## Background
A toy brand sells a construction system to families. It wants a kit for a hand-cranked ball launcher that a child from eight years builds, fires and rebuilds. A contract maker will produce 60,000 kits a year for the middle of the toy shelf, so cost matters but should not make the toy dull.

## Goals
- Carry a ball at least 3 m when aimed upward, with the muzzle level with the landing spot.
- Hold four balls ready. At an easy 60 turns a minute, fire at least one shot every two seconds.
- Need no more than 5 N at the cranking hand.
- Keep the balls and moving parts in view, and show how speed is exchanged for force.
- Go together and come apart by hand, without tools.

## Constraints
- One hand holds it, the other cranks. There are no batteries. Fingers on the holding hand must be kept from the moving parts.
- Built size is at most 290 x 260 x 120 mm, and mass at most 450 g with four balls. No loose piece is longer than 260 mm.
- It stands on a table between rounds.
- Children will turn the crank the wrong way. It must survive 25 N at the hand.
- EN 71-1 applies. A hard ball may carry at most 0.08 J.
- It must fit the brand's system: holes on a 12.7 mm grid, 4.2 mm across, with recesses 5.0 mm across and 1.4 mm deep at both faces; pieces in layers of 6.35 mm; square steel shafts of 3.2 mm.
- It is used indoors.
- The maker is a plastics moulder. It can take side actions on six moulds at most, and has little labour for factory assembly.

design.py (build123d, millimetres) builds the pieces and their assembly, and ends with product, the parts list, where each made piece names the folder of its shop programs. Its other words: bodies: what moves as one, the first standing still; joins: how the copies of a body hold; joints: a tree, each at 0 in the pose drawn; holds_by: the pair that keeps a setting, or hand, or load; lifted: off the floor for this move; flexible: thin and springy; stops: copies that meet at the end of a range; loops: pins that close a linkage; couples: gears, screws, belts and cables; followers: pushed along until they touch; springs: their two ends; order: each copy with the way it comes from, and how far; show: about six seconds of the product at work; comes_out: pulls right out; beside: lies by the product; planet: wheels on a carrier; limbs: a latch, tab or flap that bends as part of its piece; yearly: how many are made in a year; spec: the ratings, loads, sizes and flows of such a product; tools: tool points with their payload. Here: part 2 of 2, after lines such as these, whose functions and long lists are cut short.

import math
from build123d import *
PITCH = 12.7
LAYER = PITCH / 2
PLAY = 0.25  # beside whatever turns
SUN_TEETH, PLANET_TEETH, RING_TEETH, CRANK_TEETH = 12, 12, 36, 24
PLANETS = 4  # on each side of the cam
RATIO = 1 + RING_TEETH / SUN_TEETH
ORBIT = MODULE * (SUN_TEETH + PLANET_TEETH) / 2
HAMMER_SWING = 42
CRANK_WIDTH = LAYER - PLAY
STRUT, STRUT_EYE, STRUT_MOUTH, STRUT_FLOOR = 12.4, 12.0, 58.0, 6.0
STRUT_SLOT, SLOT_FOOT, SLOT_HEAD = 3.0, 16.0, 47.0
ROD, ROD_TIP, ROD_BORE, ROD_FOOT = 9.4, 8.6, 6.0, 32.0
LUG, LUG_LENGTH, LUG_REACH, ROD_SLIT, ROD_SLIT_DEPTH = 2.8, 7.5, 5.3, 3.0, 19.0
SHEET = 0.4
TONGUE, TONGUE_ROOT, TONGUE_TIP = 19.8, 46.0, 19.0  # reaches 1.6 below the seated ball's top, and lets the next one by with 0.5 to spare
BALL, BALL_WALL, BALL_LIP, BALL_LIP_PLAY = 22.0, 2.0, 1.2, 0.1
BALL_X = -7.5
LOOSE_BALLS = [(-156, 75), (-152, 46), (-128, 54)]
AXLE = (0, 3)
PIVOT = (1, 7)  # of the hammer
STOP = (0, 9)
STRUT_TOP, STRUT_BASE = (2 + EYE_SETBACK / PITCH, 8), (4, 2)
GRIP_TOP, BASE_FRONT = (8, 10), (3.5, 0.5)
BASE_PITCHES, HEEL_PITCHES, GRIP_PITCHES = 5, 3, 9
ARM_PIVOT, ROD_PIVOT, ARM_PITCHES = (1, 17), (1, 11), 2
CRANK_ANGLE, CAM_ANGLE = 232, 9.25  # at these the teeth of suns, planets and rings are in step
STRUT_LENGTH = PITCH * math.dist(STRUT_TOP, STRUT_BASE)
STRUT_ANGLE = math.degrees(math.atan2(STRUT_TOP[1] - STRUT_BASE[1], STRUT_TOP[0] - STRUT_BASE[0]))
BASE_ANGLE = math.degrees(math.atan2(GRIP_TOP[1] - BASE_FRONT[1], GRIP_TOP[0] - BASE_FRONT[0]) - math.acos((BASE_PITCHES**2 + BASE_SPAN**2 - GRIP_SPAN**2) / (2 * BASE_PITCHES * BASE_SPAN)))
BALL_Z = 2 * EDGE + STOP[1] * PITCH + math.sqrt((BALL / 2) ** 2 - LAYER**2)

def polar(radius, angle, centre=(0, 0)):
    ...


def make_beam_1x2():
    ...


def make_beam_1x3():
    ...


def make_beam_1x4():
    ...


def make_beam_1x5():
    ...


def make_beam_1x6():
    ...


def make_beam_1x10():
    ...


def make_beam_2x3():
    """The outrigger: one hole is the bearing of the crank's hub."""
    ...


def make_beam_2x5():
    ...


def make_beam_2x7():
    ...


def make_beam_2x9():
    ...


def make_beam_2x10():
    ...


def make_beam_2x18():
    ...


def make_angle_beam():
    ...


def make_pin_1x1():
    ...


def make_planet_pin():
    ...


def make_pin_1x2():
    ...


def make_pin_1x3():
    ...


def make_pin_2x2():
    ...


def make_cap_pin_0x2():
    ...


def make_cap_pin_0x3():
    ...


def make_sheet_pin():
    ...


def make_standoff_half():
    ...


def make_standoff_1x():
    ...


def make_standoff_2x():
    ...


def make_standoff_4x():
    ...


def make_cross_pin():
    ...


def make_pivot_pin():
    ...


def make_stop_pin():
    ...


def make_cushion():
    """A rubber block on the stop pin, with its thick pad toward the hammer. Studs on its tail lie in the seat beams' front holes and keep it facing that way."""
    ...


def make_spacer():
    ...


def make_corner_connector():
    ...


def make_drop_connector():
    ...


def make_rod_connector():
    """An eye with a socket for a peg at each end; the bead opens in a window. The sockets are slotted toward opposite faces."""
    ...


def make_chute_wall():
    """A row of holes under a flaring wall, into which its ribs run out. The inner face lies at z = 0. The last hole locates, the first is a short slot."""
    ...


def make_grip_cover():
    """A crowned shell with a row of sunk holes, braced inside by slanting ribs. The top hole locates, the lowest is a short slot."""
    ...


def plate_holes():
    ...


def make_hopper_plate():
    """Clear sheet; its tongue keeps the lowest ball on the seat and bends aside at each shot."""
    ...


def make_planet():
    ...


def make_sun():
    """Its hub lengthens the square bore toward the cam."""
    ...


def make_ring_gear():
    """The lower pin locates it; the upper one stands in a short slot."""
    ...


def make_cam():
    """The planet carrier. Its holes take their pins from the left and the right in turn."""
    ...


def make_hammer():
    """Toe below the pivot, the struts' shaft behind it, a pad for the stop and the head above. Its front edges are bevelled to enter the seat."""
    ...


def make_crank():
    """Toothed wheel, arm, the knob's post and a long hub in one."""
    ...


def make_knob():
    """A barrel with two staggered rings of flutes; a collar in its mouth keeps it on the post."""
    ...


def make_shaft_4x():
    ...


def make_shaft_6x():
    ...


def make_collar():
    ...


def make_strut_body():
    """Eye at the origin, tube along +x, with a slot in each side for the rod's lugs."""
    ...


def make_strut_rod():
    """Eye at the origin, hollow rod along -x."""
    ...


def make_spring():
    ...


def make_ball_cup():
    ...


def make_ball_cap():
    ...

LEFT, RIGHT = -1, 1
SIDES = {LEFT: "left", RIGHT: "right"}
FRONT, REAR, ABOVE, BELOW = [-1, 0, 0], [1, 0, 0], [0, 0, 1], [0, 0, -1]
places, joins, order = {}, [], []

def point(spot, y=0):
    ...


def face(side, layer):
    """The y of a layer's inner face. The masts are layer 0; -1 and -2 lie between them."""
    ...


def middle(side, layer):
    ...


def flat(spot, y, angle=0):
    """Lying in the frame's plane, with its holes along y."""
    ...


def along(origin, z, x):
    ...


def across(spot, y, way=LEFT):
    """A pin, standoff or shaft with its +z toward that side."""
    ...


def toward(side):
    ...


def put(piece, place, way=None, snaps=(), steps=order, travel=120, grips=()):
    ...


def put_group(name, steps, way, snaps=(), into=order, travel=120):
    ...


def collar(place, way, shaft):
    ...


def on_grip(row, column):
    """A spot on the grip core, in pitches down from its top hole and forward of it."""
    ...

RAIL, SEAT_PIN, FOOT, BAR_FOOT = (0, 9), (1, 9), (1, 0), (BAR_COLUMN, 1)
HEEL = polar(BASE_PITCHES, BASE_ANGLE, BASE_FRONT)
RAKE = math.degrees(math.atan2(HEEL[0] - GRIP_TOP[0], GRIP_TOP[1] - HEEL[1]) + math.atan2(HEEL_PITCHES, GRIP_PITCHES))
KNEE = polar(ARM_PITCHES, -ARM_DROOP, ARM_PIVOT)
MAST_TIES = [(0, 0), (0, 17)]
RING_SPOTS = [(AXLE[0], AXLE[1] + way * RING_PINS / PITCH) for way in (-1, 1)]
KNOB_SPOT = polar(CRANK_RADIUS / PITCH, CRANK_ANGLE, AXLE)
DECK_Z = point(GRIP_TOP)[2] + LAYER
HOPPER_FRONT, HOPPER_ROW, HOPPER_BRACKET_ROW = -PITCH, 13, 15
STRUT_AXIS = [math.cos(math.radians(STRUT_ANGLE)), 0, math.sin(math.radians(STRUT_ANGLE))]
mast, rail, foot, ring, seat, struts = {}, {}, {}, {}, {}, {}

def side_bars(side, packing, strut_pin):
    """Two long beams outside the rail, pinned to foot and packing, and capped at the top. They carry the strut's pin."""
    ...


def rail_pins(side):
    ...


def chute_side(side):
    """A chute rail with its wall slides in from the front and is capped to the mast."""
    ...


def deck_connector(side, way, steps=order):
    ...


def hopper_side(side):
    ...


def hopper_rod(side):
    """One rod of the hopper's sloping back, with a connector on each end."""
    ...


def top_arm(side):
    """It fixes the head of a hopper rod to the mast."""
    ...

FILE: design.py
def strut(side):
    """The factory snaps the rod in over the spring."""
    steps, place = [], flat(STRUT_BASE, face(side, 0), STRUT_ANGLE)
    body = put("Strut body", place, steps=steps)
    spring = put("Spring", place * Pos(X=STRUT_FLOOR) * Rot(Y=90), STRUT_AXIS, steps=steps, travel=60)
    struts[side] = (body, put("Strut rod", place * Pos(X=STRUT_LENGTH), STRUT_AXIS, [body], steps, 60), spring)
    put_group(f"{SIDES[side]} strut unit", steps, toward(LEFT))
    return body


def ball(place, way):
    steps = []
    cup = put("Ball cup", place, steps=steps)
    cap = put("Ball cap", place * Rot(X=180), list((place * Pos(Z=1)).position - place.position), steps=steps, travel=30)
    joins.append([cup, cap, "weld"])
    put_group(f"ball {cup[-1]}", steps, way)
    return [cup, cap]


# 1. The right frame
L, R = toward(LEFT), toward(RIGHT)
mast[RIGHT] = put("Beam 2x18", flat((1, 0), middle(RIGHT, 0), 90))
seat_pin = put("Pin 1x2", across(SEAT_PIN, face(RIGHT, 0), RIGHT), L, grips=[mast[RIGHT]])
rail[RIGHT] = put("Beam 2x9", flat(RAIL, middle(RIGHT, 1)), R, [seat_pin] + rail_pins(RIGHT))
foot[RIGHT] = put("Angle beam", flat(FOOT, middle(RIGHT, 1)), R)
put("Cap pin 0x2", across(FOOT, face(RIGHT, 2), LEFT), R, [mast[RIGHT]], grips=[foot[RIGHT]])
packing = put("Beam 1x2", flat(STRUT_BASE, middle(RIGHT, 1), 90), R)
strut_pin = put("Pin 1x3", across(STRUT_BASE, face(RIGHT, 1), RIGHT), L, grips=[packing])
side_bars(RIGHT, packing, strut_pin)
deck_connectors = {RIGHT: deck_connector(RIGHT, L)}
ties = [put("Standoff 2x", across(spot, 0), L, [mast[RIGHT]]) for spot in MAST_TIES]

# 2. Base, heel and grip, each a stack of beams on long pins
base_posts = {RIGHT: put("Standoff half", across(BASE_FRONT, middle(RIGHT, 0)), L, [foot[RIGHT]])}
grip_posts = {RIGHT: put("Standoff 1x", across(GRIP_TOP, face(RIGHT, 0)), L, [rail[RIGHT]])}
base_side = put("Beam 1x5", flat(BASE_FRONT, middle(RIGHT, -1), BASE_ANGLE), L, [base_posts[RIGHT]])
base_core = put("Beam 1x6", flat(BASE_FRONT, middle(RIGHT, -2), BASE_ANGLE), L)
base_pins = [put("Pin 2x2", across(polar(k, BASE_ANGLE, BASE_FRONT), 0), L, [base_side], grips=[base_core]) for k in (1, BASE_PITCHES - 1)]
heel_pins = [put("Pin 2x2", across(HEEL, 0), L, grips=[base_core])]
heel = put("Beam 1x4", flat(HEEL, middle(RIGHT, -1), RAKE), R, heel_pins)
put("Beam 1x6", flat(BASE_FRONT, middle(LEFT, -2), BASE_ANGLE), L, grips=base_pins + heel_pins)
base_side = put("Beam 1x5", flat(BASE_FRONT, middle(LEFT, -1), BASE_ANGLE), L, base_pins)
base_posts[LEFT] = put("Standoff half", across(BASE_FRONT, middle(LEFT, 0)), L, [base_side])
core = {RIGHT: put("Beam 2x10", flat(on_grip(0, 1), middle(RIGHT, -2), RAKE - 90), L, [grip_posts[RIGHT]])}
core_pins = [put("Pin 2x2", across(on_grip(GRIP_PITCHES, column), 0), L, [heel], grips=[core[RIGHT]]) for column in (0, 1)]
core[LEFT] = put("Beam 2x10", flat(on_grip(0, 1), middle(LEFT, -2), RAKE - 90), L, [put("Pin 1x1", across(on_grip(3, 1), 0), L, [core[RIGHT]])], grips=core_pins)
put("Beam 1x4", flat(HEEL, middle(LEFT, -1), RAKE), L, heel_pins + core_pins)
grip_posts[LEFT] = put("Standoff 1x", across(GRIP_TOP, face(LEFT, 0)), L, [core[LEFT]])
for side in (RIGHT, LEFT):
    pins = [put("Pin 1x1", across(on_grip(row, 0.5), face(side, -1)) * Rot(Z=RAKE), toward(side), [core[side]]) for row in (3.5, 7.5)]
    put("Grip cover", flat(on_grip(5.5, 0.5), face(side, -1), RAKE - 90) * Rot(X=90 + 90 * side), toward(side), pins)

# 3. The planetary gear: a ring, a sun and four planets on each side of the cam
ring[RIGHT] = put("Ring gear", flat(AXLE, middle(RIGHT, -1)), L, [put("Pin 1x1", across(spot, face(RIGHT, 0)), L, [mast[RIGHT]]) for spot in RING_SPOTS])
main_shaft = put("Shaft 6x", flat(AXLE, PITCH, CRANK_ANGLE), L)
suns = {RIGHT: put("Sun", flat(AXLE, middle(RIGHT, -1), CRANK_ANGLE), L)}
carrier_steps, planets, planet_pins = [], [], []
cam = put("Cam", flat(AXLE, 0, CAM_ANGLE), steps=carrier_steps)
for k in range(2 * PLANETS):
    side, angle = (LEFT, RIGHT)[k % 2], CAM_ANGLE + k * 180 / PLANETS
    spot = polar(ORBIT / PITCH, angle, AXLE)
    planet_pins.append(put("Planet pin", across(spot, face(side, -1), -side), toward(side), [cam], carrier_steps, 30))
    spin = 2 * angle - CRANK_ANGLE + 180 - 180 / PLANET_TEETH
    planets.append((put("Planet", flat(spot, middle(side, -1), spin) * Rot(X=90 - 90 * side), toward(side), planet_pins[-1:], carrier_steps, 30), side, spot))  # its gate toward the cam
put_group("carrier", carrier_steps, L)
suns[LEFT] = put("Sun", flat(AXLE, middle(LEFT, -1), CRANK_ANGLE) * Rot(X=180), L)

# 4. The right half of ball seat and hopper
chute_side(RIGHT)
seat[RIGHT] = put("Beam 1x3", flat((-1, 9), middle(RIGHT, -1)), L, [seat_pin])
stop = put("Stop pin", across(STOP, 0) * Rot(Z=180), L, [rail[RIGHT]], grips=[seat[RIGHT], mast[RIGHT]])
cushion = put("Cushion", across(STOP, 0), L, grips=[stop])
pivot_pin = put("Pivot pin", across(PIVOT, 0), L, [mast[RIGHT]])  # thick end first
rod_pin = put("Pin 1x1", across(ROD_PIVOT, face(RIGHT, 0)), L, [mast[RIGHT]])
rod_foot, rod_head = hopper_rod(RIGHT)
knee_pin = put("Cross pin", across(KNEE, 0), L, grips=[rod_head])
joins.append([rod_foot, rod_pin, "snap"])
top_arm(RIGHT)

# 5. Hammer and struts, and the left half of what lies between the masts
strut_tie = put("Standoff 1x", across(STRUT_BASE, 0), L, [strut(RIGHT)])  # it keeps the two eyes apart, and the right one on its pin
hammer = put("Hammer", flat(PIVOT, 0), L)
strut(LEFT)
strut_shaft = put("Shaft 4x", flat(STRUT_TOP, 0), L)
ring[LEFT] = put("Ring gear", flat(AXLE, middle(LEFT, -1)), L)
left_pegs = ties + [put("Pin 1x1", across(spot, face(LEFT, 0)), L, [ring[LEFT]]) for spot in RING_SPOTS]
seat[LEFT] = put("Beam 1x3", flat((-1, 9), middle(LEFT, -1)), L, grips=[stop])
rod_foot, rod_head = hopper_rod(LEFT)
joins.append([rod_head, knee_pin, "press"])
seat_pin = put("Pin 1x2", across(SEAT_PIN, face(LEFT, 0)), L, [seat[LEFT]])
left_pegs += [pivot_pin, put("Pin 1x1", across(ROD_PIVOT, face(LEFT, 0)), L, [rod_foot])]

# 6. Deck and finger guard
deck = put("Beam 2x5", Pos(2 * PITCH, -LAYER, DECK_Z + LAYER / 2), L)
guard_steps = []
guard = put("Beam 2x7", along(point((4.75, 3), -LAYER), FRONT, ABOVE), steps=guard_steps)
hanger = put("Drop connector", along(point((5, 9)), BELOW, (0, 1, 0)), REAR, [guard], guard_steps)
put_group("guard", guard_steps, L)


def deck_caps(side):
    for piece, column, stack in (("Cap pin 0x2", 5, [deck, deck_connectors[side]]), ("Cap pin 0x3", 6, [deck, deck_connectors[side], hanger])):
        put(piece, along((column * PITCH, side * LAYER, DECK_Z + LAYER), BELOW, R), ABOVE, stack[-1:], grips=stack[:-1])


deck_caps(RIGHT)

# 7. The left frame closes it
mast[LEFT] = put("Beam 2x18", flat((1, 0), middle(LEFT, 0), 90), L, left_pegs, grips=[stop, seat_pin])  # each peg finds its hole from 0.5 off, and is pressed home in turn
chute_side(LEFT)
rail_pegs = [seat_pin, stop, grip_posts[LEFT]] + rail_pins(LEFT)
rail_steps = []
rail[LEFT] = put("Beam 2x9", flat(RAIL, middle(LEFT, 1)), steps=rail_steps)
deck_connectors[LEFT] = deck_connector(LEFT, R, rail_steps)
put_group("left rail", rail_steps, L, [(rail[LEFT], peg_) for peg_ in rail_pegs])
deck_caps(LEFT)
foot[LEFT] = put("Angle beam", flat(FOOT, middle(LEFT, 1)), L, [base_posts[LEFT]])
put("Cap pin 0x2", across(FOOT, face(LEFT, 2), RIGHT), L, [mast[LEFT]], grips=[foot[LEFT]])
strut_pin = put("Pin 1x3", across(STRUT_BASE, face(LEFT, 1)), L, [struts[LEFT][0]])
side_bars(LEFT, put("Beam 1x2", flat(STRUT_BASE, middle(LEFT, 1), 90), L, grips=[strut_pin]), strut_pin)
strut_collars = [collar(flat(STRUT_TOP, middle(side, 1)), toward(side), strut_shaft) for side in (RIGHT, LEFT)]
top_arm(LEFT)

# 8. The hopper's front
fronts = {side: hopper_side(side) for side in (RIGHT, LEFT)}
plate_place = along((HOPPER_FRONT, 0, point((0, HOPPER_ROW))[2]), FRONT, (0, -1, 0))
plate = put("Hopper plate", plate_place, FRONT)
for x, y in plate_holes():
    put("Sheet pin", plate_place * Pos(x, y) * Rot(X=180), FRONT, [fronts[LEFT if x > 0 else RIGHT]])

# 9. Outrigger, crank and knob
posts = [put("Standoff 1x", across((column, AXLE[1] + way), face(RIGHT, 2)), R, [mast[RIGHT]]) for column in (0, 1) for way in (-1, 1)]
put("Beam 2x3", flat((1, AXLE[1] - 1), middle(RIGHT, 3), 90), R, posts)
crank_place = flat(AXLE, face(RIGHT, 5) - CRANK_WIDTH / 2, CRANK_ANGLE) * Rot(X=180)
crank = put("Crank", crank_place, R)
knob = put("Knob", across(KNOB_SPOT, face(RIGHT, 5) + PLAY, RIGHT), R)
crank_collars = [collar(flat(AXLE, middle(LEFT, 1), CRANK_ANGLE), L, main_shaft), collar(flat(AXLE, middle(RIGHT, 5), CRANK_ANGLE), R, main_shaft), collar(flat(KNOB_SPOT, middle(RIGHT, 7), CRANK_ANGLE), R, crank)]

# 10. The balls, each welded by ultrasound. The first is pushed in under the tongue; in use they are fed through the hopper
shot = ball(Pos(BALL_X, 0, BALL_Z) * Rot(Z=90), FRONT)
loose_balls = [half for (x, y), turn in zip(LOOSE_BALLS, ((-35, -65, 0), (-40, -30, 0), (-5, -15, 0))) for half in ball(Pos(x, y, BALL / 2) * Rot(*turn), ABOVE)]


def copies(piece, shape):
    return [place * shape for place in places[piece]]


if __name__ == "__main__":
    long_cap_pin = make_cap_pin_0x3()
    assembly = Compound(children=[
        *copies("Beam 2x18", make_beam_2x18()),  # Beam 2x18
        *copies("Beam 2x10", make_beam_2x10()),  # Beam 2x10
        *copies("Beam 2x9", make_beam_2x9()),  # Beam 2x9
        *copies("Beam 2x7", make_beam_2x7()),  # Beam 2x7
        *copies("Beam 2x5", make_beam_2x5()),  # Beam 2x5
        *copies("Beam 2x3", make_beam_2x3()),  # Beam 2x3
        *copies("Beam 1x10", make_beam_1x10()),  # Beam 1x10
        *copies("Beam 1x6", make_beam_1x6()),  # Beam 1x6
        *copies("Beam 1x5", make_beam_1x5()),  # Beam 1x5
        *copies("Beam 1x4", make_beam_1x4()),  # Beam 1x4
        *copies("Beam 1x3", make_beam_1x3()),  # Beam 1x3
        *copies("Beam 1x2", make_beam_1x2()),  # Beam 1x2
        *copies("Angle beam", make_angle_beam()),  # Angle beam
        *copies("Corner connector", make_corner_connector()),  # Corner connector
        *copies("Drop connector", make_drop_connector()),  # Drop connector
        *copies("Rod connector", make_rod_connector()),  # Rod connector
        *copies("Chute wall", make_chute_wall()),  # Chute wall
        *copies("Grip cover", make_grip_cover()),  # Grip cover
        *copies("Hopper plate", make_hopper_plate()),  # Hopper plate
        *copies("Pin 1x1", make_pin_1x1()),  # Pin 1x1
        *copies("Planet pin", make_planet_pin()),  # Planet pin
        *copies("Pin 1x2", make_pin_1x2()),  # Pin 1x2
        *copies("Pin 1x3", make_pin_1x3()),  # Pin 1x3
        *copies("Pin 2x2", make_pin_2x2()),  # Pin 2x2
        *copies("Cap pin 0x2", make_cap_pin_0x2()),  # Cap pin 0x2
        *copies("Cap pin 0x3", long_cap_pin),  # Cap pin 0x3
        *copies("Lime cap pin", long_cap_pin),  # Lime cap pin
        *copies("Sheet pin", make_sheet_pin()),  # Sheet pin
        *copies("Pivot pin", make_pivot_pin()),  # Pivot pin
        *copies("Standoff half", make_standoff_half()),  # Standoff half
        *copies("Standoff 1x", make_standoff_1x()),  # Standoff 1x
        *copies("Standoff 2x", make_standoff_2x()),  # Standoff 2x
        *copies("Standoff 4x", make_standoff_4x()),  # Standoff 4x
        *copies("Cross pin", make_cross_pin()),  # Cross pin
        *copies("Stop pin", make_stop_pin()),  # Stop pin
        *copies("Cushion", make_cushion()),  # Cushion
        *copies("Spacer", make_spacer()),  # Spacer
        *copies("Ring gear", make_ring_gear()),  # Ring gear
        *copies("Sun", make_sun()),  # Sun
        *copies("Planet", make_planet()),  # Planet
        *copies("Cam", make_cam()),  # Cam
        *copies("Hammer", make_hammer()),  # Hammer
        *copies("Crank", make_crank()),  # Crank
        *copies("Knob", make_knob()),  # Knob
        *copies("Shaft 6x", make_shaft_6x()),  # Shaft 6x
        *copies("Shaft 4x", make_shaft_4x()),  # Shaft 4x
        *copies("Collar", make_collar()),  # Collar
        *copies("Strut body", make_strut_body()),  # Strut body
        *copies("Strut rod", make_strut_rod()),  # Strut rod
        *copies("Spring", make_spring()),  # Spring
        *copies("Ball cup", make_ball_cup()),  # Ball cup
        *copies("Ball cap", make_ball_cap()),  # Ball cap
    ])

ACETAL = "acetal (POM)"
CHARCOAL, SLATE, GREY, LIME, WHITE = "#4b4d52 plastic", "#5d6065 plastic", "#8b9095 plastic", "#c8dc1e plastic", "#f4f4f4 plastic"
RUBBER = "#3c3e42 rubber"
GREEN, OLIVE = "#93a800 translucent plastic", "#86a000 tinted clear plastic"
CRANK_AXIS, HAMMER_AXIS = L, R  # the crank turns forward over the top; the hammer is cocked rearward


def on_strut(distance, side):
    return point(polar(distance / PITCH, STRUT_ANGLE, STRUT_BASE), face(side, 0))


# One turn of the crank is a quarter turn of the cam and one shot. A lobe swings the hammer back by 41 degrees, which
# shortens both struts by 13.1 mm: from 4.3 to 11.5 N together. The toe lets go at 39 degrees with 0.097 J. The knob takes about 2.4 N.
# While the hammer is back, the next ball drops between tongue and rod connectors. The 2.6 g ball leaves at 6.2 to 7.5 m/s and
# carries 3.4 to 5 m. With no friction and a restitution of 0.8 it has 0.075 J, under the 0.08 J that EN 71-1 allows a hard ball.
# An empty shot sinks 1.5 mm (3.4 degrees) into the cushion with about 150 N; the struts' eyes are then 0.6 clear of the masts.
# Turned backward, a lobe stops on the toe. With 25 N at the knob the square bores bear 35 MPa in the crank and 38 MPa in each sun;
# the stop takes 134 N, and the pivot pin 283 N, which is 29 MPa under its flanges.
# The hand is the only supply: there is no motor, cable or board.
product = {
    "name": "Ball launcher",
    "yearly": 60000,
    "pieces": {
        "Beam 2x18": {"folder": "beam_2x18", "material": "ABS", "finish": "clear"},
        "Beam 2x10": {"folder": "beam_2x10", "material": "ABS", "finish": CHARCOAL},
        "Beam 2x9": {"folder": "beam_2x9", "material": "ABS", "finish": "clear"},
        "Beam 2x7": {"folder": "beam_2x7", "material": "ABS", "finish": CHARCOAL},
        "Beam 2x5": {"folder": "beam_2x5", "material": "ABS", "finish": CHARCOAL},
        "Beam 2x3": {"folder": "beam_2x3", "material": "ABS", "finish": CHARCOAL},
        "Beam 1x10": {"folder": "beam_1x10", "material": "ABS", "finish": "clear"},
        "Beam 1x6": {"folder": "beam_1x6", "material": "ABS", "finish": CHARCOAL},
        "Beam 1x5": {"folder": "beam_1x5", "material": "ABS", "finish": CHARCOAL},
        "Beam 1x4": {"folder": "beam_1x4", "material": "ABS", "finish": CHARCOAL},
        "Beam 1x3": {"folder": "beam_1x3", "material": "ABS", "finish": "clear"},
        "Beam 1x2": {"folder": "beam_1x2", "material": "ABS", "finish": CHARCOAL},
        "Angle beam": {"folder": "angle_beam", "material": "ABS", "finish": CHARCOAL},
        "Corner connector": {"folder": "corner_connector", "material": ACETAL, "finish": CHARCOAL},
        "Drop connector": {"folder": "drop_connector", "material": ACETAL, "finish": CHARCOAL},
        "Rod connector": {"folder": "rod_connector", "material": ACETAL, "finish": LIME},
        "Chute wall": {"folder": "chute_wall", "material": "PC", "finish": GREEN},
        "Grip cover": {"folder": "grip_cover", "material": "PC", "finish": OLIVE},
        "Hopper plate": {"folder": "hopper_plate", "material": "PET", "finish": "clear", "flexible": True},
        "Pin 1x1": {"folder": "pin_1x1", "material": ACETAL, "finish": WHITE},
        "Planet pin": {"folder": "planet_pin", "material": ACETAL, "finish": LIME},
        "Pin 1x2": {"folder": "pin_1x2", "material": ACETAL, "finish": WHITE},
        "Pin 1x3": {"folder": "pin_1x3", "material": ACETAL, "finish": WHITE},
        "Pin 2x2": {"folder": "pin_2x2", "material": ACETAL, "finish": WHITE},
        "Cap pin 0x2": {"folder": "cap_pin_0x2", "material": ACETAL, "finish": WHITE},
        "Cap pin 0x3": {"folder": "cap_pin_0x3", "material": ACETAL, "finish": WHITE},
        "Lime cap pin": {"folder": "cap_pin_0x3", "material": ACETAL, "finish": LIME},
        "Sheet pin": {"folder": "sheet_pin", "material": ACETAL, "finish": WHITE},
        "Pivot pin": {"folder": "pivot_pin", "material": ACETAL, "finish": GREY},
        "Standoff half": {"folder": "standoff_half", "material": ACETAL, "finish": CHARCOAL},
        "Standoff 1x": {"folder": "standoff_1x", "material": ACETAL, "finish": CHARCOAL},
        "Standoff 2x": {"folder": "standoff_2x", "material": ACETAL, "finish": CHARCOAL},
        "Standoff 4x": {"folder": "standoff_4x", "material": ACETAL, "finish": CHARCOAL},
        "Cross pin": {"folder": "cross_pin", "material": ACETAL, "finish": CHARCOAL},
        "Stop pin": {"folder": "stop_pin", "material": ACETAL, "finish": WHITE},
        "Cushion": {"folder": "cushion", "material": "rubber", "finish": RUBBER},
        "Spacer": {"folder": "spacer", "material": ACETAL, "finish": CHARCOAL},
        "Ring gear": {"folder": "ring_gear", "material": ACETAL, "finish": GREY},
        "Sun": {"folder": "sun", "material": ACETAL, "finish": LIME},
        "Planet": {"folder": "planet", "material": "PA6", "finish": LIME},
        "Cam": {"folder": "cam", "material": ACETAL, "finish": CHARCOAL},
        "Hammer": {"folder": "hammer", "material": "PA6", "finish": CHARCOAL},
        "Crank": {"folder": "crank", "material": ACETAL, "finish": SLATE},
        "Knob": {"folder": "knob", "material": "ABS", "finish": LIME},
        "Shaft 6x": {"folder": "shaft_6x", "material": "steel C45", "finish": "zinc steel"},
        "Shaft 4x": {"folder": "shaft_4x", "material": "steel C45", "finish": "zinc steel"},
        "Collar": {"folder": "collar", "material": "rubber", "finish": RUBBER},
        "Strut body": {"folder": "strut_body", "material": "ABS", "finish": LIME},
        "Strut rod": {"folder": "strut_rod", "material": ACETAL, "finish": GREY},
        "Spring": {"folder": "spring", "material": "spring steel", "finish": "blackened steel"},
        "Ball cup": {"folder": "ball_cup", "material": "ABS", "finish": WHITE},
        "Ball cap": {"folder": "ball_cap", "material": "ABS", "finish": WHITE},
    },
    "bodies": {
        "frame": [mast[RIGHT]],
        "crank": [main_shaft, crank, *suns.values(), *crank_collars],
        "knob": [knob],
        "cam": [cam, *planet_pins],
        **{copy.lower(): [copy] for copy, _, _ in planets},
        "hammer": [hammer, strut_shaft, *strut_collars],
        "left strut": [struts[LEFT][0], struts[LEFT][2]],
        "right strut": [struts[RIGHT][0], struts[RIGHT][2], strut_tie],
        **{f"{name} rod": [struts[side][1]] for side, name in SIDES.items()},
        "ball": shot,
    },
    "joins": joins,  # planets, struts and rods snap in place and still turn or slide there
    "joints": [
        {"name": "crank", "type": "hinge", "on": "frame", "moves": "crank", "at": point(AXLE), "axis": CRANK_AXIS, "holds_by": "hand", "lifted": True},
        {"name": "knob", "type": "hinge", "on": "crank", "moves": "knob", "at": point(KNOB_SPOT, face(RIGHT, 6)), "axis": CRANK_AXIS},
        {"name": "cam", "type": "hinge", "on": "frame", "moves": "cam", "at": point(AXLE), "axis": CRANK_AXIS},
        *[{"name": copy.lower(), "type": "hinge", "on": "cam", "moves": copy.lower(), "at": point(spot, middle(side, -1)), "axis": CRANK_AXIS} for copy, side, spot in planets],
        # The hammer's range is the cam's lift, and the struts' angles follow from it. It also sinks up to 4 degrees into the cushion
        {"name": "hammer", "type": "hinge", "on": "frame", "moves": "hammer", "at": point(PIVOT), "axis": HAMMER_AXIS, "range": [0, HAMMER_SWING]},
        *[{"name": f"{name} strut", "type": "hinge", "on": "frame", "moves": f"{name} strut", "at": on_strut(0, side), "axis": HAMMER_AXIS, "range": [-2, 3]} for side, name in SIDES.items()],
        *[{"name": f"{name} rod", "type": "slide", "on": f"{name} strut", "moves": f"{name} rod", "at": on_strut(STRUT_MOUTH, side), "axis": STRUT_AXIS, "range": [-16, SLOT_HEAD - ROD_FOOT - LUG_LENGTH]} for side, name in SIDES.items()],
        {"name": "shot", "type": "slide", "on": "frame", "moves": "ball", "at": [BALL_X, 0, BALL_Z], "axis": FRONT, "range": [0, 130], "comes_out": True},
    ],
    "stops": [{"joint": "hammer", "at": 0, "between": [hammer, cushion]}],
    "loops": [{"between": [f"{name} rod", "hammer"], "at": on_strut(STRUT_LENGTH, side), "axis": HAMMER_AXIS} for side, name in SIDES.items()],
    "couples": [
        {"follows": "cam", "drive": "crank", "ratio": 1 / RATIO, "between": [planets[0][0], suns[LEFT]], "planet": True},
        *[{"follows": copy.lower(), "drive": "crank", "ratio": -(1 - 1 / RATIO) * SUN_TEETH / PLANET_TEETH, "between": [copy, suns[side]], "planet": True} for copy, side, _ in planets],
    ],
    "followers": [{"joint": "hammer", "between": [hammer, cam], "toward": -1}, {"joint": "tongue", "between": ["tongue", shot[1]], "toward": -1}],
    "springs": [{"copy": struts[side][2], "from": [f"{name} strut", on_strut(STRUT_FLOOR, side)], "to": [f"{name} rod", on_strut(ROD_FOOT, side)]} for side, name in SIDES.items()],
    "limbs": [{"name": "tongue", "of": plate, "box": [[-3 * PITCH, -LAYER - TONGUE - 1, -1], [3 * PITCH, -LAYER - 0.2, 1]], "at": [HOPPER_FRONT - SHEET / 2, 0, point((0, HOPPER_ROW))[2] - LAYER - 0.2], "axis": R, "range": [0, 30]}],
    # Held in the hand to shoot. Set down on a slope of over 7 degrees, it rocks back by 5.5 onto its heel and stands there.
    "order": order,
    "beside": loose_balls,
    "show": [
        {"move": {"crank": 337, "knob": -337}, "seconds": 4.4, "steady": True},
        {"move": {"crank": 362, "knob": -362, "shot": 20}, "seconds": 0.5, "steady": True},
        {"move": {"crank": 430, "knob": -430, "shot": 130}, "seconds": 0.9, "steady": True},
    ],
    "tools": [{"on": hammer, "at": [BALL_X + BALL / 2, 0, BALL_Z], "payload_kg": 0.003}],  # it strikes the ball and carries nothing
    "spec": {
        "grams": 370,
        "work": [{"drive": "crank", "by": "hand", "out": "hammer", "travel": 41}],
        "loads": [  # 25 N at the knob, backward against the locked cam, and what this puts on the hammer's pivot and stop
            {"joint": "crank", "newton_metres": 0.75},
            {"on": pivot_pin, "newtons": 283, "way": REAR, "at": point(PIVOT)},
            {"on": stop, "newtons": 134, "way": FRONT, "at": point(STOP)},
        ],
    },
}
